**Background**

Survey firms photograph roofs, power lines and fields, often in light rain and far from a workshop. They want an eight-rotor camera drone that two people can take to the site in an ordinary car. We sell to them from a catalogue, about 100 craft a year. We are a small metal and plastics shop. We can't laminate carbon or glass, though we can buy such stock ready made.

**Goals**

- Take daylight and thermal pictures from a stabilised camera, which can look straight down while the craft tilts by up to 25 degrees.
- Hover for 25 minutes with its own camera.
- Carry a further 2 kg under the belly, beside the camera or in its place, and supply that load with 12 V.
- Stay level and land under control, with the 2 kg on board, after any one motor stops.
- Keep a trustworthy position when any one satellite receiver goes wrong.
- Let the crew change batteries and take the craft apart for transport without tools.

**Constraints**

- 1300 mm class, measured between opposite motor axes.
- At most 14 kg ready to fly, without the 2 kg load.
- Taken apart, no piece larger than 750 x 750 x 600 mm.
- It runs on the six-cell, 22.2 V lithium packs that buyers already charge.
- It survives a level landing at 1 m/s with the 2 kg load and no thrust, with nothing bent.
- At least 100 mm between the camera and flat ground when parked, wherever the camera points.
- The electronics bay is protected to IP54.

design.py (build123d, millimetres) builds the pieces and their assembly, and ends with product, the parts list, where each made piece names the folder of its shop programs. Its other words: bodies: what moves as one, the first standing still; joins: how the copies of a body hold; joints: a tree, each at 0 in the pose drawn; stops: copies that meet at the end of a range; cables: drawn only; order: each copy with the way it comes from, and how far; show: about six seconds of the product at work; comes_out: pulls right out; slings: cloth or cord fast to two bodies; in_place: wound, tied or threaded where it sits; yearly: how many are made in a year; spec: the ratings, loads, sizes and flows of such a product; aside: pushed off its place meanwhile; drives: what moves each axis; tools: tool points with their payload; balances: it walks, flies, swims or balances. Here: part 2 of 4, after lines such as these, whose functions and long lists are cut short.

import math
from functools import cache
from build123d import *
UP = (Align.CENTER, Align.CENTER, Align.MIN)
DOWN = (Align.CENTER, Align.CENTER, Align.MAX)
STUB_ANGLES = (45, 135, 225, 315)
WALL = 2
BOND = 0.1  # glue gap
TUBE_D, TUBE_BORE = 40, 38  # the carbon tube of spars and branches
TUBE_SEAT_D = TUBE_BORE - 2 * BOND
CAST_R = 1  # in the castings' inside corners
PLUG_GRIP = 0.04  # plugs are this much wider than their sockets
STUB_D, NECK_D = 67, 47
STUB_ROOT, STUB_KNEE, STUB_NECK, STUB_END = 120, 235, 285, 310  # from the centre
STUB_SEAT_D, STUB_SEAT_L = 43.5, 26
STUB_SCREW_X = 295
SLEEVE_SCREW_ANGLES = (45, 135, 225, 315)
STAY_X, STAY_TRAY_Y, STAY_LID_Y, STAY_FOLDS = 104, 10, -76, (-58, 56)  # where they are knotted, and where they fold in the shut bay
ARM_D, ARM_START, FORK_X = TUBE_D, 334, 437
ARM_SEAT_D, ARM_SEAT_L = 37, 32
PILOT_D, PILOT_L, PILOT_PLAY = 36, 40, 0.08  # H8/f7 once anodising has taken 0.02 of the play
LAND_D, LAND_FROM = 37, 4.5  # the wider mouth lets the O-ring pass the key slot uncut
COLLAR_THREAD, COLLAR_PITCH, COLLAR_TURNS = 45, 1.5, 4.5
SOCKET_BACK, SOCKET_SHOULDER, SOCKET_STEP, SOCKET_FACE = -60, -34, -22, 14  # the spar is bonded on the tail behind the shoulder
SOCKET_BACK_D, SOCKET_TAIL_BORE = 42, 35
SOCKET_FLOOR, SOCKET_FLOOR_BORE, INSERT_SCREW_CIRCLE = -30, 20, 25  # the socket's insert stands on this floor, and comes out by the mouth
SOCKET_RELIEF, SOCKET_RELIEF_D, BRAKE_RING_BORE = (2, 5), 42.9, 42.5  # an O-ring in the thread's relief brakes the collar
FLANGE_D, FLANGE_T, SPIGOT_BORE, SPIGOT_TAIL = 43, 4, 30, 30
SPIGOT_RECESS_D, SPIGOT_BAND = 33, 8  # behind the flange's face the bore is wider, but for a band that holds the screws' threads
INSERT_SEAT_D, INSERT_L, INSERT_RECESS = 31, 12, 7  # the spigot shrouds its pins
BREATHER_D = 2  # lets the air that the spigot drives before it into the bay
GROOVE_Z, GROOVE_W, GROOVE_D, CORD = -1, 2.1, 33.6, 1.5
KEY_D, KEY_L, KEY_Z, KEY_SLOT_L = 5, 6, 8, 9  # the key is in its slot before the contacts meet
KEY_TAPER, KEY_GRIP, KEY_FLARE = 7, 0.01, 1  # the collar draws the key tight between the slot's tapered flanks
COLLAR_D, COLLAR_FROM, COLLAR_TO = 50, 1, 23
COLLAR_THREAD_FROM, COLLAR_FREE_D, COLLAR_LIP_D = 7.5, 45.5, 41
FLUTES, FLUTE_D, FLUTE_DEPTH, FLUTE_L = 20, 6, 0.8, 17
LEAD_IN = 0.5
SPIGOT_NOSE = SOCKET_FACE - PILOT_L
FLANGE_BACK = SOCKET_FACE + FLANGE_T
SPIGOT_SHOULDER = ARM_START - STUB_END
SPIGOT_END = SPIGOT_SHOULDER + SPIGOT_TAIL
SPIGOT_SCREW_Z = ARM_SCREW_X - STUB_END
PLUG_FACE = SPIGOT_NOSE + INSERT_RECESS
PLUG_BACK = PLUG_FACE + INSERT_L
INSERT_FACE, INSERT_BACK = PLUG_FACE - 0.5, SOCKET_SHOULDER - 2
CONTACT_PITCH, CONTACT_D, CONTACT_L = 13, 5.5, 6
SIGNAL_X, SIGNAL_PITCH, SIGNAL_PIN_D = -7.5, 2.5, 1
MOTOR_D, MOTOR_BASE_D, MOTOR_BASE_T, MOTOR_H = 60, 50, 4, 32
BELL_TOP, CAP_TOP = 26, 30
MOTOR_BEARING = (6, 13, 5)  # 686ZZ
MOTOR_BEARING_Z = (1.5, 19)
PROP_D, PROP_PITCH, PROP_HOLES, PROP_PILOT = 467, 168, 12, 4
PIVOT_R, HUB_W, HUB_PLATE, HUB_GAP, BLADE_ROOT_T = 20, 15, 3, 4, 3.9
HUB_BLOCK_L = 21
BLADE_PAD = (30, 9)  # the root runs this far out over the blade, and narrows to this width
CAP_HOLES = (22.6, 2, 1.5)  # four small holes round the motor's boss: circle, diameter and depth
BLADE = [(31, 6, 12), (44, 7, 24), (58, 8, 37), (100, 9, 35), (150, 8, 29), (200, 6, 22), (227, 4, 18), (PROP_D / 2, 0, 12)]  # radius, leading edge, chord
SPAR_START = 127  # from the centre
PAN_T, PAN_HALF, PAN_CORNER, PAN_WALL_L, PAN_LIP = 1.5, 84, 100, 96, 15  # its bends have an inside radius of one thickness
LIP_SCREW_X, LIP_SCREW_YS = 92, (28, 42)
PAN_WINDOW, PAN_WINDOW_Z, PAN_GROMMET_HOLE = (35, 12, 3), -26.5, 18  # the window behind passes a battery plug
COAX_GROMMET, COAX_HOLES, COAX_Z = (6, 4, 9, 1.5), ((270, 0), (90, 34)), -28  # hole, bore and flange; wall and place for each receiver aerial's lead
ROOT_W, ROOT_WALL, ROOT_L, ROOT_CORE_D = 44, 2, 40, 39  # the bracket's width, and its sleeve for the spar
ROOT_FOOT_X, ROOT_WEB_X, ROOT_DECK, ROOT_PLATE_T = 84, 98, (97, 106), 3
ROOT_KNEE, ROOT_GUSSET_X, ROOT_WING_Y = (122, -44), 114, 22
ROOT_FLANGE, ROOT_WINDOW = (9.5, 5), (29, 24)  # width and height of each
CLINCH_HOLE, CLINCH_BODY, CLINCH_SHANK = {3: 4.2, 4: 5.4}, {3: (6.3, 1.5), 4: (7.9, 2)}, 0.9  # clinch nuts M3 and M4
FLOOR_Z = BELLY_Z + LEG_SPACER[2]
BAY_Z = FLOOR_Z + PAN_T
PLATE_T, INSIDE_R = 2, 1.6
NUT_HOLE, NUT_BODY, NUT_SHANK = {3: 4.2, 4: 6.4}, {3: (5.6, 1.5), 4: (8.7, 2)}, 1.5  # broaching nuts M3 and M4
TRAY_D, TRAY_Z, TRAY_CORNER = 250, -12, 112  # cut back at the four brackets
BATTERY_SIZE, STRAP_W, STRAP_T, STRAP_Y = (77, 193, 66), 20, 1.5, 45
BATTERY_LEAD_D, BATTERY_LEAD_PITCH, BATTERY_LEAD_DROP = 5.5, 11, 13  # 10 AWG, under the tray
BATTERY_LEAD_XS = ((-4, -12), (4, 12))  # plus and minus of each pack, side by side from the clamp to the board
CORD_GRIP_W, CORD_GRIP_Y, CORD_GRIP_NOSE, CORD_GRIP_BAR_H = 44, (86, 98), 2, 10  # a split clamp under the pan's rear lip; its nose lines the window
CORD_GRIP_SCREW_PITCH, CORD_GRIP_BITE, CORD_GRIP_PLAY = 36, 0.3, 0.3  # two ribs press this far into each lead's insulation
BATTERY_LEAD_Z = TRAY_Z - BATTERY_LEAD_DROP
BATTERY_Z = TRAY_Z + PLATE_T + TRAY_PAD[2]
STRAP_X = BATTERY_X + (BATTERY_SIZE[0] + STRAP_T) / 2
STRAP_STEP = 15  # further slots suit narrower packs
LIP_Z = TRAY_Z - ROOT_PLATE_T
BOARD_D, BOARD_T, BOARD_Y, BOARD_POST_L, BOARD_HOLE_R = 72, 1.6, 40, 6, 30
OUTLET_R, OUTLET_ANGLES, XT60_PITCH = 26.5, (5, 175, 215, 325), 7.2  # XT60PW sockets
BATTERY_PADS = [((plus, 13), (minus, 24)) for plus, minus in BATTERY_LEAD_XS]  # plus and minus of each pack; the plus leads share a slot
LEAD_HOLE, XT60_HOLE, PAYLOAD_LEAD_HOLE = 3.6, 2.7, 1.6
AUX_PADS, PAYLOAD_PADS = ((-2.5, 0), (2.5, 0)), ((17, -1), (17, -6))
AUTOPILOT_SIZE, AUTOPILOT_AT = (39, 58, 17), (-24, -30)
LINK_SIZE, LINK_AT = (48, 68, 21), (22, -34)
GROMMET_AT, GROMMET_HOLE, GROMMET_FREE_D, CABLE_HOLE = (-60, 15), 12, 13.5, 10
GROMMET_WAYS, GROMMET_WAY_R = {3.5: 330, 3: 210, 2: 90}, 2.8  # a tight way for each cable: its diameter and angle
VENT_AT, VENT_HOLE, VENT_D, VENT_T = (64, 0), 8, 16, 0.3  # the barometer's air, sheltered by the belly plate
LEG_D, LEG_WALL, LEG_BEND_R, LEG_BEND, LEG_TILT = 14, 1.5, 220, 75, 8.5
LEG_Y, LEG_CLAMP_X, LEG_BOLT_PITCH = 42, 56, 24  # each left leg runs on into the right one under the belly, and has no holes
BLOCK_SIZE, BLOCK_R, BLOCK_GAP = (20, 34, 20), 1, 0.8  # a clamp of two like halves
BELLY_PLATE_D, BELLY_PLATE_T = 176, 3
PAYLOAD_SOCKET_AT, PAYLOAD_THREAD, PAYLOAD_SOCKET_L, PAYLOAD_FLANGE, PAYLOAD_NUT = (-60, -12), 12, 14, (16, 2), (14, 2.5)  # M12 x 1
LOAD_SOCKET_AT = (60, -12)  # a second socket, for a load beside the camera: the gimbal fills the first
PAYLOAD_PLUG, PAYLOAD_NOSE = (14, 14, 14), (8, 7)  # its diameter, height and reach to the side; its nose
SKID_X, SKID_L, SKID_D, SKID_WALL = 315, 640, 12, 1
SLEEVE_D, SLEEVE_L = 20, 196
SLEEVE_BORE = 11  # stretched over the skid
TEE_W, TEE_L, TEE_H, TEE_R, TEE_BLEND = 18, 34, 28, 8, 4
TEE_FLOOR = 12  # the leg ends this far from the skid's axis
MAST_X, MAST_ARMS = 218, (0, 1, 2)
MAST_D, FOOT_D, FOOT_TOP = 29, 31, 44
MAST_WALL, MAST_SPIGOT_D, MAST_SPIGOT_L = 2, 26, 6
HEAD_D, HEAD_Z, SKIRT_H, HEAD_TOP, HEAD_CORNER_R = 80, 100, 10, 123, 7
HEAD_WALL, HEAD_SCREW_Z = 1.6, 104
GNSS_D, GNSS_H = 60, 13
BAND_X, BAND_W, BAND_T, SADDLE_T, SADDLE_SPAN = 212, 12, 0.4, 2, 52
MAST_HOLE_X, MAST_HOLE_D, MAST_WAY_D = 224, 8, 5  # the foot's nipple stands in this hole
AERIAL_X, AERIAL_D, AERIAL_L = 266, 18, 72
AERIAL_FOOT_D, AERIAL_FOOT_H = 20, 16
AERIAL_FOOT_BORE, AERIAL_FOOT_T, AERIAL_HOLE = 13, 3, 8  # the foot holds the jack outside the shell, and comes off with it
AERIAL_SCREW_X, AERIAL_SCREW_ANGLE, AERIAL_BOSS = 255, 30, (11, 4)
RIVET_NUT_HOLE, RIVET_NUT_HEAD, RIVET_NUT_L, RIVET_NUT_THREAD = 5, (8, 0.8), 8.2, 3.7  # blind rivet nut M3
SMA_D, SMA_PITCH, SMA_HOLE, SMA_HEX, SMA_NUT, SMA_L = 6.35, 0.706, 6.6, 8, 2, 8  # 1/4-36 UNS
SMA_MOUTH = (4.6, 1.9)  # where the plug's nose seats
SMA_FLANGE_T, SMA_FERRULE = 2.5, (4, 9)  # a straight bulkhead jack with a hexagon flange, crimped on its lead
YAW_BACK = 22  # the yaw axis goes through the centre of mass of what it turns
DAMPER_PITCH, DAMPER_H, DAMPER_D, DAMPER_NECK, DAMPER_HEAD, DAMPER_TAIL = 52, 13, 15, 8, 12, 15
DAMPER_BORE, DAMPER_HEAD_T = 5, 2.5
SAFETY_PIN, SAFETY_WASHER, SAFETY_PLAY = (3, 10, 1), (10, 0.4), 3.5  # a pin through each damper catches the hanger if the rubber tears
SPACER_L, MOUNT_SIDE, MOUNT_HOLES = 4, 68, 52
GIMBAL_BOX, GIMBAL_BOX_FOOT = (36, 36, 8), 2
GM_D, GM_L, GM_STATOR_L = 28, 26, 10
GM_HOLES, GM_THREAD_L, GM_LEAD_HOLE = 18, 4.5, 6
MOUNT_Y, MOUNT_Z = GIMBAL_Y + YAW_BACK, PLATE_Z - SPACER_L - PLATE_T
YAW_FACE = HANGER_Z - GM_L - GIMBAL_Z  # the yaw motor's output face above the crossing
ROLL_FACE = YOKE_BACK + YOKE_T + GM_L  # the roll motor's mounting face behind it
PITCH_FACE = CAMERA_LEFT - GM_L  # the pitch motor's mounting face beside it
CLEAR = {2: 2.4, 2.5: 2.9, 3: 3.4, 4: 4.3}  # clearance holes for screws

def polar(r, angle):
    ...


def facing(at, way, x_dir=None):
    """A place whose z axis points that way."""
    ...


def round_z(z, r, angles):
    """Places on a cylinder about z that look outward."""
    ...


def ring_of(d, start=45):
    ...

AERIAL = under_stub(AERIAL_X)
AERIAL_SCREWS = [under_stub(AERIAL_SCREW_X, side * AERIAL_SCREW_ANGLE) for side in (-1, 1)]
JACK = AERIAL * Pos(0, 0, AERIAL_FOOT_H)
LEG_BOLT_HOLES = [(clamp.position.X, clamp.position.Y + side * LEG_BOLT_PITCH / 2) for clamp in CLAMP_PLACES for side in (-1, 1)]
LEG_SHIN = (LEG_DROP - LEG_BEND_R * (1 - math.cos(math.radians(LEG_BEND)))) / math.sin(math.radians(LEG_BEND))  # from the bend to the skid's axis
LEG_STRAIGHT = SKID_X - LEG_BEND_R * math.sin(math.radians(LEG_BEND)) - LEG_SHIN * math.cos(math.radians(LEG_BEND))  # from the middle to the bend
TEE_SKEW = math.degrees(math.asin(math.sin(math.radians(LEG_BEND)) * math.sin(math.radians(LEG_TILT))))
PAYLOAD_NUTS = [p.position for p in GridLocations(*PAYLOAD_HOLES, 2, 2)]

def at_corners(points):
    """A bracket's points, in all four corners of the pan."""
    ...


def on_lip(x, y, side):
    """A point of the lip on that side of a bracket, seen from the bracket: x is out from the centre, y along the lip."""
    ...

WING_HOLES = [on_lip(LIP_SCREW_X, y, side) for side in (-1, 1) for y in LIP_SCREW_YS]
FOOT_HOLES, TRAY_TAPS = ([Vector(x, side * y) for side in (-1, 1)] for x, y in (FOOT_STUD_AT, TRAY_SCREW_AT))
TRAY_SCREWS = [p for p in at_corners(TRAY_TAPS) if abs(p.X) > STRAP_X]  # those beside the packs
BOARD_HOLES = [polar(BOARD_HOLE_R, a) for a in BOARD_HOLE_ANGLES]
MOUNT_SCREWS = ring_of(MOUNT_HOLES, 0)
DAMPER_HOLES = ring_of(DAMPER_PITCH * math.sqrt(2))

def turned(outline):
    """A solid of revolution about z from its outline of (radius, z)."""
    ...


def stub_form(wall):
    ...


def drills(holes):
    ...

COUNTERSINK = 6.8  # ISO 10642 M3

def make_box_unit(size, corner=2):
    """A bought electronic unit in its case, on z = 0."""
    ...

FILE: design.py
def make_motor_cap():
    """The rotor's closed top, with the shaft, its retainer and the propeller's pilot."""
    r, shaft = MOTOR_D / 2, MOTOR_BEARING[0] / 2
    blank = turned([(0, 0.3), (4.5, 0.3), (4.5, MOTOR_BEARING_Z[0] - 0.05), (shaft, MOTOR_BEARING_Z[0] - 0.05), (shaft, 24.05), (4.5, 24.05), (4.5, BELL_TOP), (10, BELL_TOP), (12, BELL_TOP + 2),
                    (r - 2, BELL_TOP + 1.5), (r - 2, BELL_TOP), (r, BELL_TOP), (r, CAP_TOP - 1.6), (r - 1.2, CAP_TOP - 0.5), (20, CAP_TOP), (19.6, CAP_TOP - 0.4), (13, CAP_TOP - 0.4), (12.6, CAP_TOP + 0.2),
                    (10, CAP_TOP + 0.2), (9.5, MOTOR_H), (PROP_PILOT / 2, MOTOR_H), (PROP_PILOT / 2, MOTOR_H + 3), (0, MOTOR_H + 3)])
    with BuildPart() as cap:
        add(blank)
        with Locations(*[(side * PROP_HOLES / 2, 0, MOTOR_H) for side in (-1, 1)]):
            Cylinder(3 / 2, 5, align=DOWN, mode=Mode.SUBTRACT)
        add(drills([(Pos(p.X, p.Y, CAP_TOP), *CAP_HOLES[1:]) for p in ring_of(CAP_HOLES[0])]), mode=Mode.SUBTRACT)
    return cap.part


HUB_H = 2 * HUB_PLATE + HUB_GAP
HUB_SEAT = HUB_H - 3.5  # where the propeller screws bear


def make_prop_hub():
    end, side = PIVOT_R + 5.5, HUB_W / 2 + 1
    with BuildPart() as hub:
        for z in (0, HUB_PLATE + HUB_GAP):
            with BuildSketch(Plane.XY.offset(z)) as plate:
                Polygon((-end, -4), (-10, -side), (10, -side), (end, -4), (end, 4), (10, side), (-10, side), (-end, 4), align=None)
                fillet(plate.vertices(), 4.5)
            extrude(amount=HUB_PLATE)
        Box(HUB_BLOCK_L, HUB_W, HUB_H, align=UP)
        with BuildSketch(Plane.XY.offset(HUB_H)):
            SlotOverall(28, 10)
        extrude(amount=-1.2, mode=Mode.SUBTRACT)
        with Locations((-PROP_HOLES / 2, 0, HUB_H), (PROP_HOLES / 2, 0, HUB_H)):
            CounterBoreHole(3.2 / 2, 3, HUB_H - HUB_SEAT)
        with Locations((-PIVOT_R, 0, HUB_H), (PIVOT_R, 0, HUB_H)):
            CounterBoreHole(3 / 2, 3.1 / 2, HUB_H - HUB_PLATE)  # the blade bolts screw into the lower plate
        Cylinder(PROP_PILOT / 2 + 0.02, 3.5, align=UP, mode=Mode.SUBTRACT)
    return hub.part


def make_blade_bolt():
    with BuildPart() as bolt:
        Cylinder(2.6, 1.2, align=UP)
        chamfer(bolt.edges().group_by(Axis.Z)[-1], 0.5)
        Cylinder(3 / 2, HUB_H, align=DOWN)
        with BuildSketch(Plane.XY.offset(1.2)):
            RegularPolygon(1, 6, major_radius=False)
        extrude(amount=-1.1, mode=Mode.SUBTRACT)
    return bolt.part


def make_blade(hand):
    """About its pivot, pointing along x; hand 1 turns anticlockwise from above, -1 clockwise."""
    sections = []
    for r, lead, chord in BLADE:
        twist = math.degrees(math.atan(PROP_PITCH / (2 * math.pi * r))) * min(1, (r - 28) / 44)
        thick, rise = max(1, 3.8 - r / 75), 0.8 + 0.006 * (r - BLADE[0][0]) + 1.5 * (r > 228)
        spot = lambda along, up: Vector(r - PIVOT_R, hand * lead, rise) + Vector(0, -hand * along * chord, up * thick).rotate(Axis.X, hand * twist)
        arch = chord / 40
        back = Edge.make_spline([spot(0, -0.2), spot(0.1, 0.25 + 0.1 * arch), spot(0.35, 0.3 + 0.45 * arch), spot(0.7, 0.05 + 0.35 * arch), spot(1, -0.25)], parameters=[0, 0.12, 0.36, 0.7, 1])
        face = Edge.make_spline([spot(1, -0.25), spot(0.7, -0.55 + 0.3 * arch), spot(0.35, -0.65 + 0.4 * arch), spot(0.1, -0.55 + 0.1 * arch), spot(0, -0.2)], parameters=[0, 0.3, 0.64, 0.88, 1])
        sections.append(Wire([back, face]))
    with BuildPart() as blade:
        add(Solid.make_loft(sections[:3], ruled=True))
        add(Solid.make_loft(sections[2:7]))
        add(Solid.make_loft(sections[6:], ruled=True))
        with BuildSketch() as root:  # clamped between the hub's plates
            Circle((HUB_W - 1) / 2)
            Polygon((0, (1 - HUB_W) / 2), (BLADE_PAD[0], -BLADE_PAD[1] / 2), (BLADE_PAD[0], BLADE_PAD[1] / 2), (0, (HUB_W - 1) / 2), align=None)
            fillet(root.vertices().group_by(Axis.X)[-1], 2)
        extrude(amount=BLADE_ROOT_T / 2, both=True)
        Hole(3 / 2 + 0.03)
    return blade.part


# ---- Coupling
SOCKET_D = STUB_SEAT_D - 2 * BOND
SPIGOT_D, SPIGOT_LAND_D = PILOT_D - PILOT_PLAY, LAND_D - PILOT_PLAY
TAIL_D = ARM_SEAT_D - 2 * BOND
# Outlines as (diameter, z)
SOCKET_OUTSIDE = [(TUBE_SEAT_D - 2 * LEAD_IN, SOCKET_BACK), (TUBE_SEAT_D, SOCKET_BACK + LEAD_IN), (TUBE_SEAT_D, SOCKET_SHOULDER), (SOCKET_BACK_D, SOCKET_SHOULDER),
                  (SOCKET_BACK_D, SOCKET_STEP - 2), (SOCKET_D, SOCKET_STEP), (SOCKET_D, 0), (COLLAR_THREAD, 0),
                  (COLLAR_THREAD, SOCKET_RELIEF[0]), (SOCKET_RELIEF_D, SOCKET_RELIEF[0]), (SOCKET_RELIEF_D, SOCKET_RELIEF[1]), (COLLAR_THREAD, SOCKET_RELIEF[1]), (COLLAR_THREAD, SOCKET_FACE - 1), (COLLAR_THREAD - 2, SOCKET_FACE)]
SOCKET_INSIDE = [(LAND_D + 2 * LEAD_IN, SOCKET_FACE), (LAND_D, SOCKET_FACE - LEAD_IN), (LAND_D, LAND_FROM - LEAD_IN), (PILOT_D, LAND_FROM - 2), (PILOT_D, SOCKET_FLOOR), (SOCKET_FLOOR_BORE, SOCKET_FLOOR),
                 (SOCKET_FLOOR_BORE, SOCKET_SHOULDER), (SOCKET_TAIL_BORE, SOCKET_SHOULDER), (SOCKET_TAIL_BORE, SOCKET_BACK + LEAD_IN), (SOCKET_TAIL_BORE + 2 * LEAD_IN, SOCKET_BACK)]
SPIGOT_OUTSIDE = [(SPIGOT_D - 2, SPIGOT_NOSE), (SPIGOT_D, SPIGOT_NOSE + 2), (SPIGOT_D, GROOVE_Z - GROOVE_W / 2), (GROOVE_D, GROOVE_Z - GROOVE_W / 2), (GROOVE_D, GROOVE_Z + GROOVE_W / 2), (SPIGOT_D, GROOVE_Z + GROOVE_W / 2),
                  (SPIGOT_D, LAND_FROM), (SPIGOT_LAND_D, LAND_FROM + LEAD_IN), (SPIGOT_LAND_D, SOCKET_FACE), (FLANGE_D, SOCKET_FACE),
                  (FLANGE_D, FLANGE_BACK), (ARM_D, FLANGE_BACK), (ARM_D, SPIGOT_SHOULDER), (TAIL_D, SPIGOT_SHOULDER), (TAIL_D, SPIGOT_END - 1), (TAIL_D - 2, SPIGOT_END)]
SPIGOT_BAND_FROM, SPIGOT_BAND_TO = (SPIGOT_SCREW_Z + side * SPIGOT_BAND / 2 for side in (-1, 1))
SPIGOT_INSIDE = [(SPIGOT_RECESS_D + 2 * LEAD_IN, SPIGOT_END), (SPIGOT_RECESS_D, SPIGOT_END - LEAD_IN), (SPIGOT_RECESS_D, SPIGOT_BAND_TO), (SPIGOT_BORE, SPIGOT_BAND_TO),
                 (SPIGOT_BORE, SPIGOT_BAND_FROM), (SPIGOT_RECESS_D, SPIGOT_BAND_FROM), (SPIGOT_RECESS_D, SOCKET_FACE), (SPIGOT_BORE, SOCKET_FACE),
                 (SPIGOT_BORE, PLUG_BACK), (INSERT_SEAT_D, PLUG_BACK), (INSERT_SEAT_D, SPIGOT_NOSE + LEAD_IN), (INSERT_SEAT_D + 2 * LEAD_IN, SPIGOT_NOSE)]
COLLAR_OUTSIDE = [(COLLAR_D - 2 * LEAD_IN, COLLAR_FROM), (COLLAR_D, COLLAR_FROM + LEAD_IN), (COLLAR_D, COLLAR_TO - 1.5), (COLLAR_D - 3, COLLAR_TO)]
COLLAR_INSIDE = [(COLLAR_LIP_D + 2 * LEAD_IN, COLLAR_TO), (COLLAR_LIP_D, COLLAR_TO - LEAD_IN), (COLLAR_LIP_D, FLANGE_BACK), (COLLAR_FREE_D, FLANGE_BACK), (COLLAR_FREE_D, SOCKET_FACE), (COLLAR_THREAD, SOCKET_FACE),
                 (COLLAR_THREAD, COLLAR_THREAD_FROM), (COLLAR_FREE_D, COLLAR_THREAD_FROM), (COLLAR_FREE_D, COLLAR_FROM + LEAD_IN), (COLLAR_FREE_D + 2 * LEAD_IN, COLLAR_FROM)]
SOCKET_TAPS = round_z(STUB_SCREW_X - STUB_END, SOCKET_D / 2, SLEEVE_SCREW_ANGLES)
INSERT_TAPS = [Pos(p + (0, 0, SOCKET_FLOOR)) for p in ring_of(INSERT_SCREW_CIRCLE)[::2]]
INSERT_GRIP = 4  # of its screws
SPIGOT_TAPS = round_z(SPIGOT_SCREW_Z, TAIL_D / 2, SLEEVE_SCREW_ANGLES) + round_z(PLUG_FACE + INSERT_L / 2, SPIGOT_D / 2, [0])
KEY_HOLE = round_z(KEY_Z, SPIGOT_LAND_D / 2, [0])[0]
FLUTE_CENTRES = [polar((COLLAR_D + FLUTE_D) / 2 - FLUTE_DEPTH, 360 * k / FLUTES) for k in range(FLUTES)]


def sleeve(outside, inside):
    return turned([(d / 2, z) for d, z in outside + inside])


def key_slot():
    """Across the socket's wall: x is along its axis. Both flanks touch the key where the flange seats."""
    slope = math.radians(KEY_TAPER)
    half = lambda z: (KEY_D / 2 - KEY_GRIP) / math.cos(slope) + (z - KEY_Z) * math.tan(slope)
    floor, flare = SOCKET_FACE - KEY_SLOT_L, SOCKET_FACE - KEY_FLARE
    flank = [(floor, half(floor)), (flare, half(flare)), (SOCKET_FACE + 3, half(flare) + KEY_FLARE + 3)]
    with BuildSketch() as slot:
        Polygon(*[(z, -y) for z, y in flank], *flank[::-1], align=None)
        fillet(slot.vertices().group_by(Axis.X)[0], INSIDE_R)
    return slot.sketch


def make_socket():
    blank, slot = sleeve(SOCKET_OUTSIDE, SOCKET_INSIDE), key_slot()
    with BuildPart() as socket:
        add(blank)
        with BuildSketch(Plane((0, 0, 0), x_dir=(0, 0, 1), z_dir=(1, 0, 0))):
            add(slot)
        extrude(amount=COLLAR_THREAD, mode=Mode.SUBTRACT)
        add(drills([(p, 3, 6) for p in SOCKET_TAPS] + [(p, 2.5, SOCKET_FLOOR - SOCKET_SHOULDER) for p in INSERT_TAPS]), mode=Mode.SUBTRACT)
    return socket.part


def make_spigot():
    blank = sleeve(SPIGOT_OUTSIDE, SPIGOT_INSIDE)
    with BuildPart() as spigot:
        add(blank)
        add(drills([(p, 3, 6) for p in SPIGOT_TAPS] + [(KEY_HOLE, KEY_D, 6)]), mode=Mode.SUBTRACT)
    return spigot.part


def make_collar():
    blank = sleeve(COLLAR_OUTSIDE, COLLAR_INSIDE)
    with BuildPart() as collar:
        add(blank)
        with BuildSketch(Plane.XY.offset(COLLAR_TO)):
            with Locations(*FLUTE_CENTRES):
                Circle(FLUTE_D / 2)
        extrude(amount=-FLUTE_L, mode=Mode.SUBTRACT)
    return collar.part


def make_o_ring(bore):
    with BuildPart() as ring:
        Torus((bore + CORD) / 2, CORD / 2)
    return ring.part


def make_knurled_pin(d, length):
    """Its knurled half cuts into the spigot's wall."""
    r, knurl = d / 2, d / 2 + 0.03
    return turned([(0, 0), (r - 0.4, 0), (knurl, 0.4), (knurl, length / 2), (r, length / 2), (r, length - 0.4), (r - 0.4, length), (0, length)])


# Two power contacts and six signal pins: their diameter, and where they stand
CONTACTS = {CONTACT_D: [Vector(0, side * CONTACT_PITCH / 2) for side in (-1, 1)], SIGNAL_PIN_D: [p.position + (SIGNAL_X, 0) for p in GridLocations(SIGNAL_PITCH, SIGNAL_PITCH, 2, 3)]}


def make_socket_insert():
    """Its nose enters the spigot before the pins meet their cones; the contacts float in their holes."""
    r, nose, boss, step = PILOT_D / 2 - 0.1, INSERT_SEAT_D / 2 - 0.2, SOCKET_FLOOR_BORE / 2 - 0.3, SPIGOT_NOSE - 0.5
    blank = turned([(0, INSERT_BACK), (boss, INSERT_BACK), (boss, SOCKET_FLOOR), (r - 0.6, SOCKET_FLOOR), (r, SOCKET_FLOOR + 0.6), (r, step), (nose, step), (nose, INSERT_FACE - 1), (nose - 0.6, INSERT_FACE), (0, INSERT_FACE)])
    with BuildPart() as insert:
        add(blank)
        for d, places in CONTACTS.items():
            with Locations(*[p + (0, 0, INSERT_FACE) for p in places]):
                CounterSinkHole(d / 2 + 0.03, d / 2 + LEAD_IN, CONTACT_L, 60)
        with Locations(*[p * Pos(0, 0, INSERT_FACE - SOCKET_FLOOR) for p in INSERT_TAPS]):
            CounterBoreHole(CLEAR[2.5] / 2, 4.8 / 2, INSERT_FACE - SOCKET_FLOOR - INSERT_GRIP)
        with Locations((-SIGNAL_X, 0)):
            Hole(BREATHER_D / 2)
    return insert.part


def make_plug_insert():
    r = INSERT_SEAT_D / 2 - 0.05
    blank = turned([(0, PLUG_FACE), (r, PLUG_FACE), (r, PLUG_BACK - 0.2), (r - 0.2, PLUG_BACK), (0, PLUG_BACK)])
    pins = {d: turned([(0, 0), (d / 2, 0), (d / 2, 0.8 - CONTACT_L), (d / 2 - 0.3, -CONTACT_L), (0, -CONTACT_L)]) for d in CONTACTS}
    with BuildPart() as insert:
        add(blank)
        for d, places in CONTACTS.items():
            with Locations(*[p + (0, 0, PLUG_FACE) for p in places]):
                add(pins[d])
        add(drills([(SPIGOT_TAPS[-1], 3.1, 4.2)]), mode=Mode.SUBTRACT)
    return insert.part


# ---- Frame and tray
PAN_H, PAN_FLAT = LIP_Z - FLOOR_Z, PAN_HALF - 2 * PAN_T
PAN_SIDES = (0, 90, 180, 270)
PAN_REAR = PAN_SIDES[1]
CORD_GRIP_SCREWS = [Vector(side * CORD_GRIP_SCREW_PITCH / 2, LIP_SCREW_X) for side in (-1, 1)]


def on_wall(side, along, z):
    """A place on the outside of that wall of the pan; its x runs along the wall, and its y up."""
    return Rot(0, 0, side) * facing((PAN_HALF, along, z), (1, 0, 0), (0, 1, 0))


def pan_floor():
    with BuildSketch() as floor:
        Rectangle(2 * PAN_FLAT, 2 * PAN_FLAT)
        Rectangle(2 * PAN_CORNER, 2 * PAN_CORNER, rotation=STUB_ANGLES[0], mode=Mode.INTERSECT)
        for places, d in ((LEG_BOLT_HOLES, CLINCH_HOLE[4]), (at_corners(FOOT_HOLES), 4), ([GROMMET_AT], PAN_GROMMET_HOLE)):
            with Locations(*places):
                Circle(d / 2, mode=Mode.SUBTRACT)
    return floor.sketch


def make_floor_plate():
    """A pan: its four walls and their lips join the brackets into a ring. z = 0 is its underside."""
    floor, inner, edge = pan_floor(), PAN_HALF - PAN_T, PAN_HALF + PAN_LIP
    with BuildSketch() as wall:
        Polygon((PAN_FLAT - 1, 0), (PAN_HALF, 0), (PAN_HALF, PAN_H - PAN_T), (edge, PAN_H - PAN_T), (edge, PAN_H), (inner, PAN_H), (inner, PAN_T), (PAN_FLAT - 1, PAN_T), align=None)
        for corner, r in (((PAN_HALF, 0), 2 * PAN_T), ((inner, PAN_T), PAN_T), ((PAN_HALF, PAN_H - PAN_T), PAN_T), ((inner, PAN_H), 2 * PAN_T)):
            fillet(wall.vertices().sort_by_distance(corner)[0], r)
    with BuildPart() as pan:
        extrude(floor, PAN_T)
        with BuildSketch(*[Plane.XZ.rotated((0, 0, a)) for a in PAN_SIDES]):
            add(wall.sketch)
        extrude(amount=PAN_WALL_L / 2, both=True)
        with BuildSketch(Plane(on_wall(PAN_REAR, 0, PAN_WINDOW_Z - FLOOR_Z))):
            RectangleRounded(*PAN_WINDOW)
        extrude(amount=-PAN_T, mode=Mode.SUBTRACT)
        add(drills([(on_wall(*at, COAX_Z - FLOOR_Z), COAX_GROMMET[0], PAN_T) for at in COAX_HOLES]), mode=Mode.SUBTRACT)
        with Locations(*at_corners(WING_HOLES)):
            Hole(CLINCH_HOLE[3] / 2)
        with Locations(*CORD_GRIP_SCREWS):
            Hole(CLEAR[3] / 2)
    return pan.part


ROOT_END = SPAR_START + ROOT_L
ROOT_SEAT = (facing((ROOT_END, 0, 0), (1, 0, 0)), TUBE_D + 2 * BOND, ROOT_L)
WING_FROM, WING_TO = PAN_HALF + 1, PAN_HALF + PAN_LIP


def root_casting():
    """A sleeve for the spar on two cheeks; its foot stands on the pan's floor, and its wings lie on two lips. x counts from the craft's centre."""
    half, between, (deck_from, deck_to) = ROOT_W / 2, ROOT_W - 2 * ROOT_WALL, ROOT_DECK
    behind = (Align.MIN, Align.CENTER, Align.MAX)
    with BuildPart() as pocket:
        Box(2 * ROOT_L, between, 2 * ROOT_L, align=behind)
        fillet(pocket.edges(), CAST_R)
    with BuildPart() as root:
        with BuildSketch(Plane.XZ):
            Polygon((ROOT_FOOT_X, BAY_Z), (PAN_CORNER, BAY_Z), ROOT_KNEE, (ROOT_END, TRAY_Z), (ROOT_END, 0), (SPAR_START, 0), (ROOT_GUSSET_X, TRAY_Z), (deck_from, TRAY_Z), (ROOT_FOOT_X, BAY_Z + ROOT_PLATE_T), align=None)
        extrude(amount=half, both=True)
        with Locations(Pos(ROOT_WEB_X, 0, BAY_Z + ROOT_PLATE_T) * Rot(0, 180, 0), Pos(ROOT_WEB_X + ROOT_WALL, 0, TRAY_Z - ROOT_FLANGE[1])):  # before and behind the web
            add(pocket.part, mode=Mode.SUBTRACT)
        with Locations((deck_from, 0, ROOT_L + TRAY_Z), (SPAR_START, 0, 0)):  # between the cheeks
            Box(2 * ROOT_L, between, ROOT_L, align=behind, mode=Mode.SUBTRACT)
        with BuildSketch(Plane.YZ.offset(ROOT_WEB_X)):  # the cables' window; it leaves two flanges, whose ends stop the spar
            with Locations((0, TRAY_Z - ROOT_FLANGE[1])):
                RectangleRounded(*ROOT_WINDOW, CAST_R / 2, align=(Align.CENTER, Align.MAX))
                Rectangle(ROOT_W - 2 * ROOT_FLANGE[0], 3 * ROOT_FLANGE[1])
        extrude(amount=SPAR_START - ROOT_WEB_X, mode=Mode.SUBTRACT)
        with BuildSketch(Plane.YZ.offset(SPAR_START)):  # sleeve
            Circle(half)
            Rectangle(ROOT_W, -TRAY_Z, align=(Align.CENTER, Align.MAX))
            Circle(ROOT_CORE_D / 2, mode=Mode.SUBTRACT)
        extrude(amount=ROOT_L)
        with BuildSketch(Plane.XY.offset(LIP_Z)):  # deck and wings
            wing = [(deck_from, WING_FROM * math.sqrt(2) - deck_from), on_lip(WING_FROM, ROOT_WING_Y, 1), on_lip(WING_TO, ROOT_WING_Y, 1), (WING_TO * math.sqrt(2) - half, half), (deck_to, half)]
            Polygon(*[(x, -y) for x, y, *_ in wing], *[(x, y) for x, y, *_ in wing[::-1]], align=None)
        extrude(amount=ROOT_PLATE_T)
    return root.part


def make_root_bracket():
    casting = root_casting()
    with BuildPart() as root:
        add(casting)
        add(drills([ROOT_SEAT]), mode=Mode.SUBTRACT)
        with Locations(ROOT_SEAT[0]):
            Cone(ROOT_SEAT[1] / 2, ROOT_SEAT[1] / 2 + LEAD_IN, LEAD_IN, align=DOWN, mode=Mode.SUBTRACT)
        with Locations(ROOT_SEAT[0] * Pos(0, 0, -ROOT_L)):
            Cone(0, ROOT_SEAT[1] / 2, 0.3 * ROOT_SEAT[1], align=DOWN, mode=Mode.SUBTRACT)  # the drill's point
        with Locations(*[p + (0, 0, TRAY_Z) for p in WING_HOLES]):
            CounterSinkHole(CLEAR[3] / 2, COUNTERSINK / 2, ROOT_PLATE_T, 90)
        add(drills([(Pos(p.X, p.Y, BAY_Z + ROOT_PLATE_T), CLEAR[4], ROOT_PLATE_T) for p in FOOT_HOLES] + [(Pos(p.X, p.Y, TRAY_Z), 3, ROOT_FLANGE[1]) for p in TRAY_TAPS]), mode=Mode.SUBTRACT)
    return root.part


# Slots in the tray: centres, direction, length and width
TRAY_VENTS = ([Vector(26 * (k - 1.5), 0) for k in range(4)], "Y", 110, 10)
CROSS_STRAP_SLOTS = ([Vector(sx * STRAP_X + step, sy * STRAP_Y) for sx in (-1, 1) for sy in (-1, 1) for step in (0, -sx * STRAP_STEP)], "Y", STRAP_W + 10, 4)
LONG_STRAP_SLOTS = ([Vector(0, sy * 87 + step) for sy in (-1, 1) for step in (-STRAP_STEP, 0, STRAP_STEP)], "X", 36, 4)

def make_tray():
    with BuildPart() as tray:
        with BuildSketch():
            Circle(TRAY_D / 2)
            Rectangle(2 * TRAY_CORNER, 2 * TRAY_CORNER, rotation=STUB_ANGLES[0], mode=Mode.INTERSECT)
            for centres, along, length, width in (TRAY_VENTS, CROSS_STRAP_SLOTS, LONG_STRAP_SLOTS):
                with Locations(*centres):
                    SlotOverall(length, width, rotation=90 * (along == "Y"), mode=Mode.SUBTRACT)
        extrude(amount=PLATE_T)
        with Locations(*TRAY_SCREWS, *[(side * STAY_X, STAY_TRAY_Y) for side in (-1, 1)]):
            Hole(CLEAR[3] / 2)
    return tray.part


# ---- Supply and avionics
BATTERY_SOCKET_Z, XT90_SIZE = 44, (21, 16, 10)


def make_battery():
    wide, long, high = BATTERY_SIZE
    with BuildPart() as pack:
        Box(wide, long, high, align=UP)
        fillet(pack.edges(), 3)
        with Locations((0, long / 2, BATTERY_SOCKET_Z)):
            Box(XT90_SIZE[0] - PLUG_GRIP, 2 * 8, XT90_SIZE[2] - PLUG_GRIP, mode=Mode.SUBTRACT)
    return pack.part


def make_battery_plug():
    with BuildPart() as plug:
        with Locations((0, XT90_SIZE[1] / 2 - 4, 0)):
            Box(XT90_SIZE[0], XT90_SIZE[1] + 8, XT90_SIZE[2])
        chamfer(plug.edges().filter_by(Axis.Y).group_by(Axis.X)[0], 2.5)
    return plug.part


def make_strap():
    """A hook-and-loop strap round both packs and the tray; z = 0 is the tray's underside."""
    high = BATTERY_Z - TRAY_Z + BATTERY_SIZE[2]
    with BuildPart() as strap:
        with BuildSketch(Plane.XZ) as loop:
            with Locations((0, high / 2)):
                RectangleRounded(2 * (STRAP_X + STRAP_T / 2), high + 2 * STRAP_T, 3 + STRAP_T)
                RectangleRounded(2 * (STRAP_X - STRAP_T / 2), high, 3, mode=Mode.SUBTRACT)
            with Locations((0, high + STRAP_T)):
                Rectangle(90, STRAP_T, align=(Align.CENTER, Align.MIN))  # the overlap
        extrude(amount=STRAP_W / 2, both=True)
    return strap.part


def lead_clamp(keep, screw_hole):
    """One half of the battery leads' clamp, split at the height of their axes and drawn shut."""
    (front, back), (wide, high, corner), play = CORD_GRIP_Y, PAN_WINDOW, CORD_GRIP_PLAY
    nose, low = PAN_HALF - PAN_T - CORD_GRIP_NOSE, BATTERY_LEAD_Z - CORD_GRIP_BAR_H
    r, mouth = BATTERY_LEAD_D / 2 + 0.1, BATTERY_LEAD_D / 2 + 0.6
    ribs = [point for y in (front + 3, back - 4) for point in ((r, y - 1), (BATTERY_LEAD_D / 2 - CORD_GRIP_BITE, y - 0.5), (BATTERY_LEAD_D / 2 - CORD_GRIP_BITE, y + 0.5), (r, y + 1))]
    way = turned([(0, nose), (mouth, nose), (r, nose + 2), *ribs, (r, back - 2), (mouth, back), (0, back)])
    with BuildPart() as half:
        with BuildSketch(Plane.XY.offset(low)):
            with Locations((0, front)):
                RectangleRounded(CORD_GRIP_W, back - front, 2, align=(Align.CENTER, Align.MIN))
        extrude(amount=LIP_Z - PAN_T - low)
        with BuildSketch(Plane.XZ.offset(-front)):
            with Locations((0, PAN_WINDOW_Z)):
                RectangleRounded(wide - 2 * play, high - 2 * play, corner - play)
        extrude(amount=front - nose)
        with Locations(*[facing((x, 0, BATTERY_LEAD_Z), (0, 1, 0)) for pair in BATTERY_LEAD_XS for x in pair]):
            add(way, mode=Mode.SUBTRACT)
        with Locations(*CORD_GRIP_SCREWS):
            Hole(screw_hole / 2)
        split(bisect_by=Plane.XY.offset(BATTERY_LEAD_Z), keep=keep)
    return half.part


def make_lead_clamp():
    return lead_clamp(Keep.TOP, CLEAR[3])


def make_lead_clamp_bar():
    return lead_clamp(Keep.BOTTOM, 2.3)  # for 2.9 tapping screws


def make_coax_grommet():
    """z = 0 is the wall's outer face."""
    hole, bore, flange, thick = COAX_GROMMET
    with BuildPart() as grommet:
        with Locations((0, 0, thick / 2), (0, 0, -PAN_T - thick / 2)):
            Cylinder(flange / 2, thick)
        fillet(grommet.edges(), 0.4 * thick)
        Cylinder(hole / 2, PAN_T, align=DOWN)
        Hole(bore / 2)
    return grommet.part


def make_power_board():
    with BuildPart() as board:
        Cylinder(BOARD_D / 2, BOARD_T, align=UP)
        with Locations(*BOARD_HOLES):
            Hole(3.2 / 2)
        plus, minus = zip(*BATTERY_PADS)
        with BuildSketch():
            SlotCenterPoint((0, plus[0][1]), plus[1], LEAD_HOLE)
        extrude(amount=BOARD_T, mode=Mode.SUBTRACT)
        with Locations(*minus):
            Hole(LEAD_HOLE / 2)
        with Locations(*PAYLOAD_PADS):
            Hole(PAYLOAD_LEAD_HOLE / 2)
        with Locations(*[polar(OUTLET_R, a) + polar(XT60_PITCH / 2, a + side) for a in OUTLET_ANGLES for side in (-90, 90)]):
            Hole(XT60_HOLE / 2)
    return board.part


def make_board_post():
    with BuildPart() as post:
        Cylinder(6, 1, align=UP)
        Cylinder(3, BOARD_POST_L, align=UP)
        with Locations((0, 0, BOARD_POST_L)):
            Cylinder(3 / 2, BOARD_POST_L - 0.8, align=DOWN, mode=Mode.SUBTRACT)
    return post.part


XT60_W, XT60_H, XT60_FACE, XT60_NOSE, XT60_PLUG_L = 15.5, 8.3, 7.7, 7.7, 16  # XT60PW-F and XT60-M


def xt60_key(grow):
    """The keyed section of the socket's nose."""
    with BuildSketch() as key:
        with Locations((0, XT60_H / 2)):
            Rectangle(XT60_W - 1.7 + grow, XT60_H - 1.7 + grow)
        chamfer(key.vertices().group_by(Axis.X)[0], 2)
    return key.sketch


def make_outlet():
    """On the board: its pins stand at x = 0, its nose points along x."""
    key = xt60_key(0)
    with BuildPart() as outlet:
        with BuildSketch():
            Polygon((-1.9, -3.8), (2.2, -XT60_W / 2), (XT60_FACE, -XT60_W / 2), (XT60_FACE, XT60_W / 2), (2.2, XT60_W / 2), (-1.9, 3.8), align=None)
        extrude(amount=XT60_H)
        with BuildSketch(Plane.YZ.offset(XT60_FACE)):
            add(key)
        extrude(amount=XT60_NOSE)
    return outlet.part


def make_outlet_plug():
    key = xt60_key(-PLUG_GRIP)
    with BuildPart() as plug:
        with Locations((XT60_FACE + XT60_PLUG_L / 2, 0, XT60_H / 2)):
            Box(XT60_PLUG_L, XT60_W, XT60_H - 0.2)
        with BuildSketch(Plane.YZ.offset(XT60_FACE)):
            add(key)
        extrude(amount=XT60_NOSE + 0.3, mode=Mode.SUBTRACT)
    return plug.part


SIGNAL_PLUG, SIGNAL_PLUG_X, SIGNAL_Z = (15, 14, 8), 9, 8


def make_autopilot():
    case = make_box_unit(AUTOPILOT_SIZE)
    with BuildPart() as unit:
        add(case)
        with Locations(*[(side * SIGNAL_PLUG_X, -AUTOPILOT_SIZE[1] / 2, SIGNAL_Z) for side in (-1, 1)]):
            Box(SIGNAL_PLUG[0] - PLUG_GRIP, 2 * 5, SIGNAL_PLUG[2] - PLUG_GRIP, mode=Mode.SUBTRACT)  # sockets for motors 1 to 4 and 5 to 8
    return unit.part


def make_signal_plug():
    with BuildPart() as plug:
        with Locations((0, 5 - SIGNAL_PLUG[1] / 2, 0)):
            Box(*SIGNAL_PLUG)
        with Locations((0, 7 - SIGNAL_PLUG[1], SIGNAL_PLUG[2] / 2)):
            Box(5, 4, 1.5, align=UP)  # its catch
    return plug.part


def make_video_link():
    case = make_box_unit(LINK_SIZE, 3)
    with BuildPart() as unit:
        add(case)
        with BuildSketch(Plane.XY.offset(LINK_SIZE[2])):  # the fan's grille
            with Locations((0, 16)):
                with GridLocations(3, 0, 7, 1):
                    Rectangle(1.6, 22)
                Circle(10.5, mode=Mode.INTERSECT)
        extrude(amount=-1.5, mode=Mode.SUBTRACT)
    return unit.part


def make_grommet():
    """At its free size: the hole squeezes it onto the cables, and its lips grip the panel. z = 0 is the belly's skin."""
    panel, waist, lip, bite = WALL, GROMMET_FREE_D / 2, GROMMET_HOLE / 2 + 1.4, 0.4
    blank = turned([(0, -3), (lip + 1, -3), (lip + 1, bite), (waist, bite), (waist, panel - bite), (lip, panel - bite), (lip, panel), (GROMMET_HOLE / 2, panel + 1.5), (0, panel + 1.5)])
    with BuildPart() as grommet:
        add(blank)
        for d, angle in GROMMET_WAYS.items():
            with Locations(polar(GROMMET_WAY_R, angle)):
                Hole(d / 2)
    return grommet.part


def make_vent():
    with BuildPart() as vent:
        Cylinder(VENT_D / 2, VENT_T, align=DOWN)
    return vent.part


# ---- Landing gear
def make_belly_plate():
    with BuildPart() as plate:
        Cylinder(BELLY_PLATE_D / 2, BELLY_PLATE_T, align=UP)
        with Locations(*LEG_BOLT_HOLES):
            Hole(CLEAR[4] / 2)
        with Locations(*[p + (0, MOUNT_Y) for p in MOUNT_SCREWS]):
            Hole(NUT_HOLE[3] / 2)
        with Locations(*PAYLOAD_NUTS):
            Hole(NUT_HOLE[4] / 2)
        with Locations(PAYLOAD_SOCKET_AT, LOAD_SOCKET_AT):
            Hole(PAYLOAD_THREAD / 2 + 0.1)
        with Locations(GROMMET_AT):
            Hole(CABLE_HOLE / 2)
    return plate.part


def make_payload_socket():
    """Its flange lies under the belly plate at z = 0."""
    (flange, thick), (nose, deep) = PAYLOAD_FLANGE, PAYLOAD_NOSE
    r, bore = PAYLOAD_THREAD / 2, (nose - PLUG_GRIP) / 2
    return turned([(bore, -thick), (flange / 2, -thick), (flange / 2, 0), (r, 0), (r, PAYLOAD_SOCKET_L), (0, PAYLOAD_SOCKET_L), (0, deep + 0.5 - thick), (bore, deep + 0.5 - thick)])


def make_payload_plug():
    """An elbow; its lead leaves along y."""
    d, high, reach = PAYLOAD_PLUG
    with BuildPart() as plug:
        Cylinder(d / 2, high, align=DOWN)
        fillet(plug.edges().group_by(Axis.Z)[0], 2)
        Cylinder(PAYLOAD_NOSE[0] / 2, PAYLOAD_NOSE[1], align=UP)
        with Locations(facing((0, 0, -high / 2), (0, 1, 0))):
            Cylinder(d / 4, reach, align=UP)
    return plug.part


LEG_BORE = LEG_D + 0.1


def block_outline():
    """Across the leg, whose axis is the origin."""
    with BuildSketch() as outline:
        with Locations((0, BLOCK_GAP / 2)):
            Rectangle(BLOCK_SIZE[1], (BLOCK_SIZE[2] - BLOCK_GAP) / 2, align=(Align.CENTER, Align.MIN))
        fillet(outline.vertices(), BLOCK_R)
        Circle(LEG_D / 2, mode=Mode.SUBTRACT)
    return outline.sketch


def make_leg_block():
    """The upper half of a clamp; the leg lies along x."""
    outline = block_outline()
    with BuildPart() as block:
        with BuildSketch(Plane.YZ):
            add(outline)
        extrude(amount=BLOCK_SIZE[0] / 2, both=True)
        with Locations(*[(0, side * LEG_BOLT_PITCH / 2) for side in (-1, 1)]):
            Hole(CLEAR[4] / 2)
    return block.part


LEG_KNEE = Vector(LEG_STRAIGHT, -LEG_BEND_R) + polar(LEG_BEND_R, 90 - LEG_BEND)
LEG_END = LEG_KNEE + polar(LEG_SHIN - TEE_FLOOR, -LEG_BEND)


def make_leg():
    """One hoop from the left skid to the right one."""
    with BuildPart() as leg:
        with BuildLine(Plane.XZ) as path:
            Line((-LEG_STRAIGHT, 0), (LEG_STRAIGHT, 0))
            for side in (-1, 1):
                CenterArc((side * LEG_STRAIGHT, -LEG_BEND_R), LEG_BEND_R, 90, -side * LEG_BEND)
                Line((side * LEG_KNEE.X, LEG_KNEE.Y), (side * LEG_END.X, LEG_END.Y))
        with BuildSketch(Plane(facing((LEG_END.X, 0, LEG_END.Y), Vector(1, 0, 0).rotate(Axis.Y, LEG_BEND)))):
            Circle(LEG_D / 2)
            Circle(LEG_D / 2 - LEG_WALL, mode=Mode.SUBTRACT)
        sweep(path=path.wire())
    return leg.part


def make_tube_plug(d, wall):
    """Along z, into the tube; its ribs grip the bore."""
    r, rib = d / 2, d / 2 - wall + 0.03
    return turned([(0, -1.2), (r - 0.8, -1.2), (r, -0.4), (r, 0), (rib, 0), (rib, 2), (rib - 0.7, 2.7), (rib, 2.7), (rib, 4), (rib - 1, 5), (rib - 2, 5), (rib - 2, 0.3), (0, 0.3)])


TEE_SOCKET = facing(polar(TEE_H, 90 - TEE_SKEW), polar(1, 90 - TEE_SKEW))
TEE_BARREL = facing((TEE_L / 2, 0, 0), (1, 0, 0))
TEE_SCREW = Pos(0, 0, TEE_W / 2)
SKID_BORE = SKID_D + 0.1


def tee_outline():
    with BuildSketch() as outline:
        Rectangle(TEE_L, TEE_W)
        Rectangle(TEE_W, TEE_H, rotation=-TEE_SKEW, align=(Align.CENTER, Align.MIN))
        fillet([v for v in outline.vertices() if abs(v.Y - TEE_W / 2) < 1e-3 and abs(v.X) < TEE_W * 0.7], TEE_BLEND)
    return outline.sketch


def make_tee():
    """The skid runs along x, and the leg comes in along y."""
    outline = tee_outline()
    with BuildPart() as tee:
        extrude(outline, TEE_W / 2, both=True)
        ends = lambda e: e.geom_type == GeomType.LINE and abs(e.length - TEE_W) < 1e-4
        fillet([e for e in tee.edges().filter_by(Plane.XY) if not ends(e)], TEE_R)
        add(drills([(TEE_BARREL, SKID_BORE, TEE_L + 1), (TEE_SOCKET, LEG_BORE, TEE_H - TEE_FLOOR), (TEE_SCREW, 3, TEE_W / 2)]), mode=Mode.SUBTRACT)
        with Locations(TEE_SOCKET * Pos(0, 0, TEE_FLOOR - TEE_H)):
            Cone(0, LEG_BORE / 2, 0.3 * LEG_BORE, align=DOWN, mode=Mode.SUBTRACT)  # the drill's point
    return tee.part


def tube(d, bore, length):
    with BuildPart() as part:
        Cylinder(d / 2, length)
        Hole(bore / 2)
    return part.part


def make_skid():
    return tube(SKID_D, SKID_D - 2 * SKID_WALL, SKID_L)


@cache
def make_skid_sleeve():
    return tube(SLEEVE_D, SLEEVE_BORE, SLEEVE_L)


# ---- Antennas, about the mast's axis; z = 0 is the stub's axis
BAND_R = STUB_D / 2
MAST_SEAT = FOOT_TOP - MAST_SPIGOT_L


def band_outline(grow):
    """Across the stub: round its underside and over the saddle."""
    with BuildSketch() as outline:
        with Locations((0, SADDLE_T / 2)):
            SlotCenterToCenter(SADDLE_T, 2 * (BAND_R + grow), rotation=90)
    return outline.sketch


def make_mast_foot():
    stub, saddle, tunnel = Pos(-MAST_X, 0, 0) * stub_form(0), band_outline(0), band_outline(BAND_T + 1)
    band = Plane.YZ.offset(BAND_X - MAST_X)
    with BuildPart() as foot:
        with Locations((0, 0, FOOT_TOP)):
            Cylinder(FOOT_D / 2, FOOT_TOP / 2, align=DOWN)
            Cylinder(MAST_SPIGOT_D / 2 + BOND, MAST_SPIGOT_L, align=DOWN, mode=Mode.SUBTRACT)
        chamfer(foot.edges().group_by(Axis.Z)[-1], LEAD_IN)
        with BuildSketch(band):  # the band's way over the saddle
            add(tunnel)
        extrude(amount=BAND_W / 2 + 0.3, both=True, mode=Mode.SUBTRACT)
        with BuildSketch(band):
            add(saddle)
            Polygon((0, 0), polar(2 * STUB_D, 90 - SADDLE_SPAN), polar(2 * STUB_D, 90 + SADDLE_SPAN), align=None, mode=Mode.INTERSECT)
        extrude(amount=BAND_W / 2 + 2, both=True)
        add(stub, mode=Mode.SUBTRACT)
        with Locations((MAST_HOLE_X - MAST_X, 0, MAST_SEAT)):
            Cylinder(MAST_HOLE_D / 2 - BOND, MAST_SEAT - BAND_R + WALL + 1, align=DOWN)  # the nipple keeps the foot from turning round the stub
            Hole(MAST_WAY_D / 2)
    return foot.part


def make_mast_band():
    outer, inner = band_outline(BAND_T), band_outline(0)
    with BuildPart() as band:
        with BuildSketch(Plane.YZ):
            add(outer)
            with Locations((0, -BAND_R - 0.8)):
                RectangleRounded(9, 2.4, 0.8)  # the ball lock
            add(inner, mode=Mode.SUBTRACT)
        extrude(amount=BAND_W / 2, both=True)
    return band.part


DISH_R = HEAD_D / 2 - HEAD_WALL - 0.2
HEAD_SCREWS = round_z(HEAD_SCREW_Z, HEAD_D / 2, (90, 270))


def make_mast():
    """The mast, with the dish that carries the receiver."""
    r, bore, rim = MAST_D / 2, MAST_SPIGOT_D / 2 - MAST_WALL, HEAD_Z + SKIRT_H - 2
    blank = turned([(bore, MAST_SEAT), (MAST_SPIGOT_D / 2 - LEAD_IN, MAST_SEAT), (MAST_SPIGOT_D / 2, MAST_SEAT + LEAD_IN), (MAST_SPIGOT_D / 2, FOOT_TOP), (r, FOOT_TOP), (r, HEAD_Z - 5), (r + 5, HEAD_Z),
                    (DISH_R, HEAD_Z), (DISH_R, rim - LEAD_IN), (DISH_R - LEAD_IN, rim), (DISH_R - HEAD_WALL, rim), (DISH_R - HEAD_WALL, HEAD_Z + MAST_WALL), (r + 4, HEAD_Z + MAST_WALL),
                    (r - MAST_WALL, HEAD_Z - 4), (r - MAST_WALL, FOOT_TOP + 3), (bore, FOOT_TOP + 1)])
    with BuildPart() as mast:
        add(blank)
        with Locations(*[(0, side * (DISH_R - 3.6), HEAD_Z + 1) for side in (-1, 1)]):
            Box(7, 6, rim - HEAD_Z - 1, align=UP)  # screw bosses
        add(drills([(p, 1.7, 7.8) for p in HEAD_SCREWS]), mode=Mode.SUBTRACT)
    return mast.part


def head_form(wall):
    r, eave = HEAD_D / 2 - wall, HEAD_Z + SKIRT_H + 3 - wall / 2
    crown = HEAD_TOP - wall - eave
    with BuildPart() as head:
        with BuildSketch(Plane.XZ) as side:
            with BuildLine():
                Polyline((0, HEAD_TOP - wall), (0, HEAD_Z), (r, HEAD_Z), (r, eave))
                RadiusArc((r, eave), (0, HEAD_TOP - wall), -(r**2 + crown**2) / (2 * crown))
            make_face()
            fillet(side.vertices().sort_by_distance((r, eave, 0))[0], HEAD_CORNER_R - wall)
        revolve()
    return head.part


def make_head_cap():
    skin, room = head_form(0), head_form(HEAD_WALL)
    with BuildPart() as cap:
        add(skin)
        add(room, mode=Mode.SUBTRACT)
        add(drills([(p, 2.4, 3) for p in HEAD_SCREWS]), mode=Mode.SUBTRACT)
    return cap.part


def make_gnss_receiver():
    with BuildPart() as unit:
        Cylinder(GNSS_D / 2, GNSS_H, align=UP)
        fillet(unit.edges().group_by(Axis.Z)[-1], 4)
    return unit.part


JACK_TAIL = AERIAL_FOOT_T + SMA_FLANGE_T + SMA_FERRULE[1]


def make_aerial_foot():
    """A saddle on the stub, bedded in sealant that doesn't set; its hexagon pocket keeps the jack from turning. x counts from the craft's centre."""
    stub, saddle, (boss, high), (head, head_t) = stub_form(0), stub_form(-AERIAL_FOOT_T), AERIAL_BOSS, RIVET_NUT_HEAD
    with BuildPart() as foot:
        with BuildSketch(Plane(JACK)):
            Circle(AERIAL_FOOT_D / 2 + 1)
            with Locations(*[tuple((AERIAL.inverse() * screw).position)[:2] for screw in AERIAL_SCREWS]):
                Circle(boss / 2 - 1)
            make_hull()
        extrude(amount=-2 * AERIAL_FOOT_H)
        add(saddle, mode=Mode.INTERSECT)
        with Locations(JACK):
            Cylinder(AERIAL_FOOT_D / 2, AERIAL_FOOT_H + AERIAL_FOOT_T, align=DOWN)
        with Locations(*[screw * Pos(0, 0, high) for screw in AERIAL_SCREWS]):
            Cylinder(boss / 2, 2 * high, align=DOWN)
        add(stub, mode=Mode.SUBTRACT)
        with BuildSketch(Plane(JACK).offset(-AERIAL_FOOT_T)):
            RegularPolygon(SMA_HEX / 2 + BOND, 6, major_radius=False)
        extrude(amount=-SMA_FLANGE_T, mode=Mode.SUBTRACT)
        add(drills([(JACK, SMA_HOLE, AERIAL_FOOT_T)]), mode=Mode.SUBTRACT)
        with Locations(JACK * Pos(0, 0, -AERIAL_FOOT_T - SMA_FLANGE_T)):
            Cylinder(AERIAL_FOOT_BORE / 2, AERIAL_FOOT_H, align=DOWN, mode=Mode.SUBTRACT)
        with Locations(*[screw * Pos(0, 0, head_t) for screw in AERIAL_SCREWS]):
            Cylinder(head / 2 + 0.3, high, align=DOWN, mode=Mode.SUBTRACT)  # the screws draw it onto the rivet nuts' heads
            Cylinder(CLEAR[3] / 2, high, align=UP, mode=Mode.SUBTRACT)
    return foot.part


def make_rivet_nut():
    """M3, before its neck is folded behind the wall; z = 0 is the wall's outer face."""
    (head, thick), body, neck, end = RIVET_NUT_HEAD, RIVET_NUT_HOLE / 2, 3.7 / 2, -RIVET_NUT_L
    return turned([(neck, thick), (head / 2, thick), (head / 2, 0), (body, 0), (body, end + 0.4), (body - 0.4, end), (3 / 2, end), (3 / 2, end + RIVET_NUT_THREAD), (neck, end + RIVET_NUT_THREAD)])


def make_aerial_jack():
    """SMA bulkhead jack; z = 0 is the foot's outer face."""
    with BuildPart() as jack:
        with BuildSketch(Plane.XY.offset(-AERIAL_FOOT_T)):
            RegularPolygon(SMA_HEX / 2, 6, major_radius=False)
        extrude(amount=-SMA_FLANGE_T)
        with Locations((0, 0, -AERIAL_FOOT_T)):
            Cylinder(SMA_D / 2, AERIAL_FOOT_T + SMA_L, align=UP)
        with Locations((0, 0, -JACK_TAIL)):
            Cylinder(SMA_FERRULE[0] / 2, SMA_FERRULE[1], align=UP)
        with Locations((0, 0, SMA_L)):
            Cylinder(SMA_MOUTH[0] / 2, SMA_MOUTH[1], align=DOWN, mode=Mode.SUBTRACT)
    return jack.part


def make_panel_nut(d, across, high):
    with BuildPart() as nut:
        with BuildSketch():
            RegularPolygon(across / 2, 6, major_radius=False)
        extrude(amount=high)
        Hole(d / 2)
    return nut.part


def make_aerial():
    nose, tip = SMA_MOUTH[0] / 2 - 0.03, SMA_L - SMA_NUT - SMA_MOUTH[1]
    blank = turned([(SMA_D / 2, 0), (AERIAL_D / 2 - 1, 0), (AERIAL_D / 2, 1), (AERIAL_D / 2, AERIAL_L), (0, AERIAL_L), (0, tip), (nose, tip), (nose, 7), (SMA_D / 2, 7)])
    with BuildPart() as aerial:
        add(blank)
        fillet(aerial.edges().group_by(Axis.Z)[-1], 3)
    return aerial.part


# ---- Gimbal
def make_gimbal_mount():
    with BuildPart() as plate:
        with BuildSketch():
            RectangleRounded(MOUNT_SIDE, MOUNT_SIDE, (MOUNT_SIDE - DAMPER_PITCH) / 2)
        extrude(amount=PLATE_T)
        with Locations(*DAMPER_HOLES):
            Hole(DAMPER_NECK / 2)
        with Locations(*MOUNT_SCREWS):
            Hole(CLEAR[3] / 2)
    return plate.part


def make_gimbal_hanger():
    with BuildPart() as plate:
        with BuildSketch() as plan:
            Circle(GM_D / 2 + 3)
            for angle in (45, 135):
                SlotCenterToCenter(DAMPER_PITCH * math.sqrt(2), DAMPER_D, rotation=angle)
            fillet([v for v in plan.vertices() if Vector(v).length < GM_D / 2 + 3.1], 4)
        extrude(amount=PLATE_T)
        with Locations(*DAMPER_HOLES):
            Hole(DAMPER_NECK / 2)
        with Locations(*ring_of(GM_HOLES)):
            Hole(CLEAR[2.5] / 2)
        Hole(GM_LEAD_HOLE / 2)
    return plate.part


DAMPER_TOP, DAMPER_BOTTOM = DAMPER_H + PLATE_T + DAMPER_HEAD_T, -PLATE_T - DAMPER_HEAD_T


def make_damper():
    """z = 0 is the top of the hanger."""
    neck, head, bore, top = DAMPER_NECK / 2, DAMPER_HEAD / 2, DAMPER_BORE / 2, DAMPER_H + PLATE_T
    with BuildPart() as damper:
        with BuildSketch(Plane.XZ):
            with BuildLine():
                ThreePointArc((head - 0.5, 0), (DAMPER_D / 2, DAMPER_H / 2), (head - 0.5, DAMPER_H))
                Polyline((head - 0.5, DAMPER_H), (neck, DAMPER_H), (neck, top), (head, top), (head - 1, DAMPER_TOP), (bore, DAMPER_TOP), (bore, DAMPER_H - 1), (5, DAMPER_H / 2), (bore, 1),
                         (bore, DAMPER_BOTTOM), (head - 1, DAMPER_BOTTOM), (head, -PLATE_T), (neck, -PLATE_T), (neck, 0), (head - 0.5, 0))
            make_face()
        revolve()
    return damper.part


def make_safety_pin():
    """Tight in the damper's upper neck, and free in the lower one."""
    (d, head, thick), neck, end = SAFETY_PIN, DAMPER_BORE / 2 + 0.1, -PLATE_T - DAMPER_TAIL
    return turned([(0, end), (d / 2 - 0.4, end), (d / 2, end + 0.8), (d / 2, DAMPER_H - 2), (neck, DAMPER_H), (neck, DAMPER_TOP), (head / 2, DAMPER_TOP), (head / 2, DAMPER_TOP + thick), (0, DAMPER_TOP + thick)])


def make_gimbal_controller():
    """Its four feet lift it over the yaw motor's screws."""
    case = make_box_unit(GIMBAL_BOX)
    with BuildPart() as unit:
        add(case)
        with Locations(*ring_of(GIMBAL_BOX[0])):
            Cylinder(4, GIMBAL_BOX_FOOT, align=DOWN)
    return unit.part


def make_gimbal_stator():
    """Encoder housing, slip ring and windings, on the mounting face."""
    blank = turned([(0, 0), (GM_D / 2 - 0.5, 0), (GM_D / 2, 0.5), (GM_D / 2, GM_STATOR_L), (5, GM_STATOR_L), (5, GM_STATOR_L + 1.5), (11, GM_STATOR_L + 1.5), (11, GM_L - 6), (3.03, GM_L - 6), (3.03, 5), (0, 5)])
    with BuildPart() as stator:
        add(blank)
        with Locations(*ring_of(GM_HOLES)):
            Cylinder(2.5 / 2, GM_THREAD_L, align=UP, mode=Mode.SUBTRACT)
    return stator.part


def make_gimbal_rotor():
    blank = turned([(0, 5.05), (3, 5.05), (3, GM_L - 5.2), (11.3, GM_L - 5.2), (11.3, GM_STATOR_L + 0.5), (GM_D / 2, GM_STATOR_L + 0.5), (GM_D / 2, GM_L - 0.5), (GM_D / 2 - 0.5, GM_L), (0, GM_L)])
    with BuildPart() as rotor:
        add(blank)
        with Locations(*[p + (0, 0, GM_L) for p in ring_of(GM_HOLES)]):
            Cylinder(2.5 / 2, GM_THREAD_L, align=DOWN, mode=Mode.SUBTRACT)
    return rotor.part


# Each motor's mounting face; z runs through the motor to its output face.
YAW_MOTOR = facing((0, YAW_BACK, YAW_FACE + GM_L), (0, 0, -1), (1, 0, 0))
ROLL_MOTOR = facing((0, ROLL_FACE, 0), (0, -1, 0), (1, 0, 0))
PITCH_MOTOR = facing((PITCH_FACE, 0, 0), (1, 0, 0), (0, 1, 0))
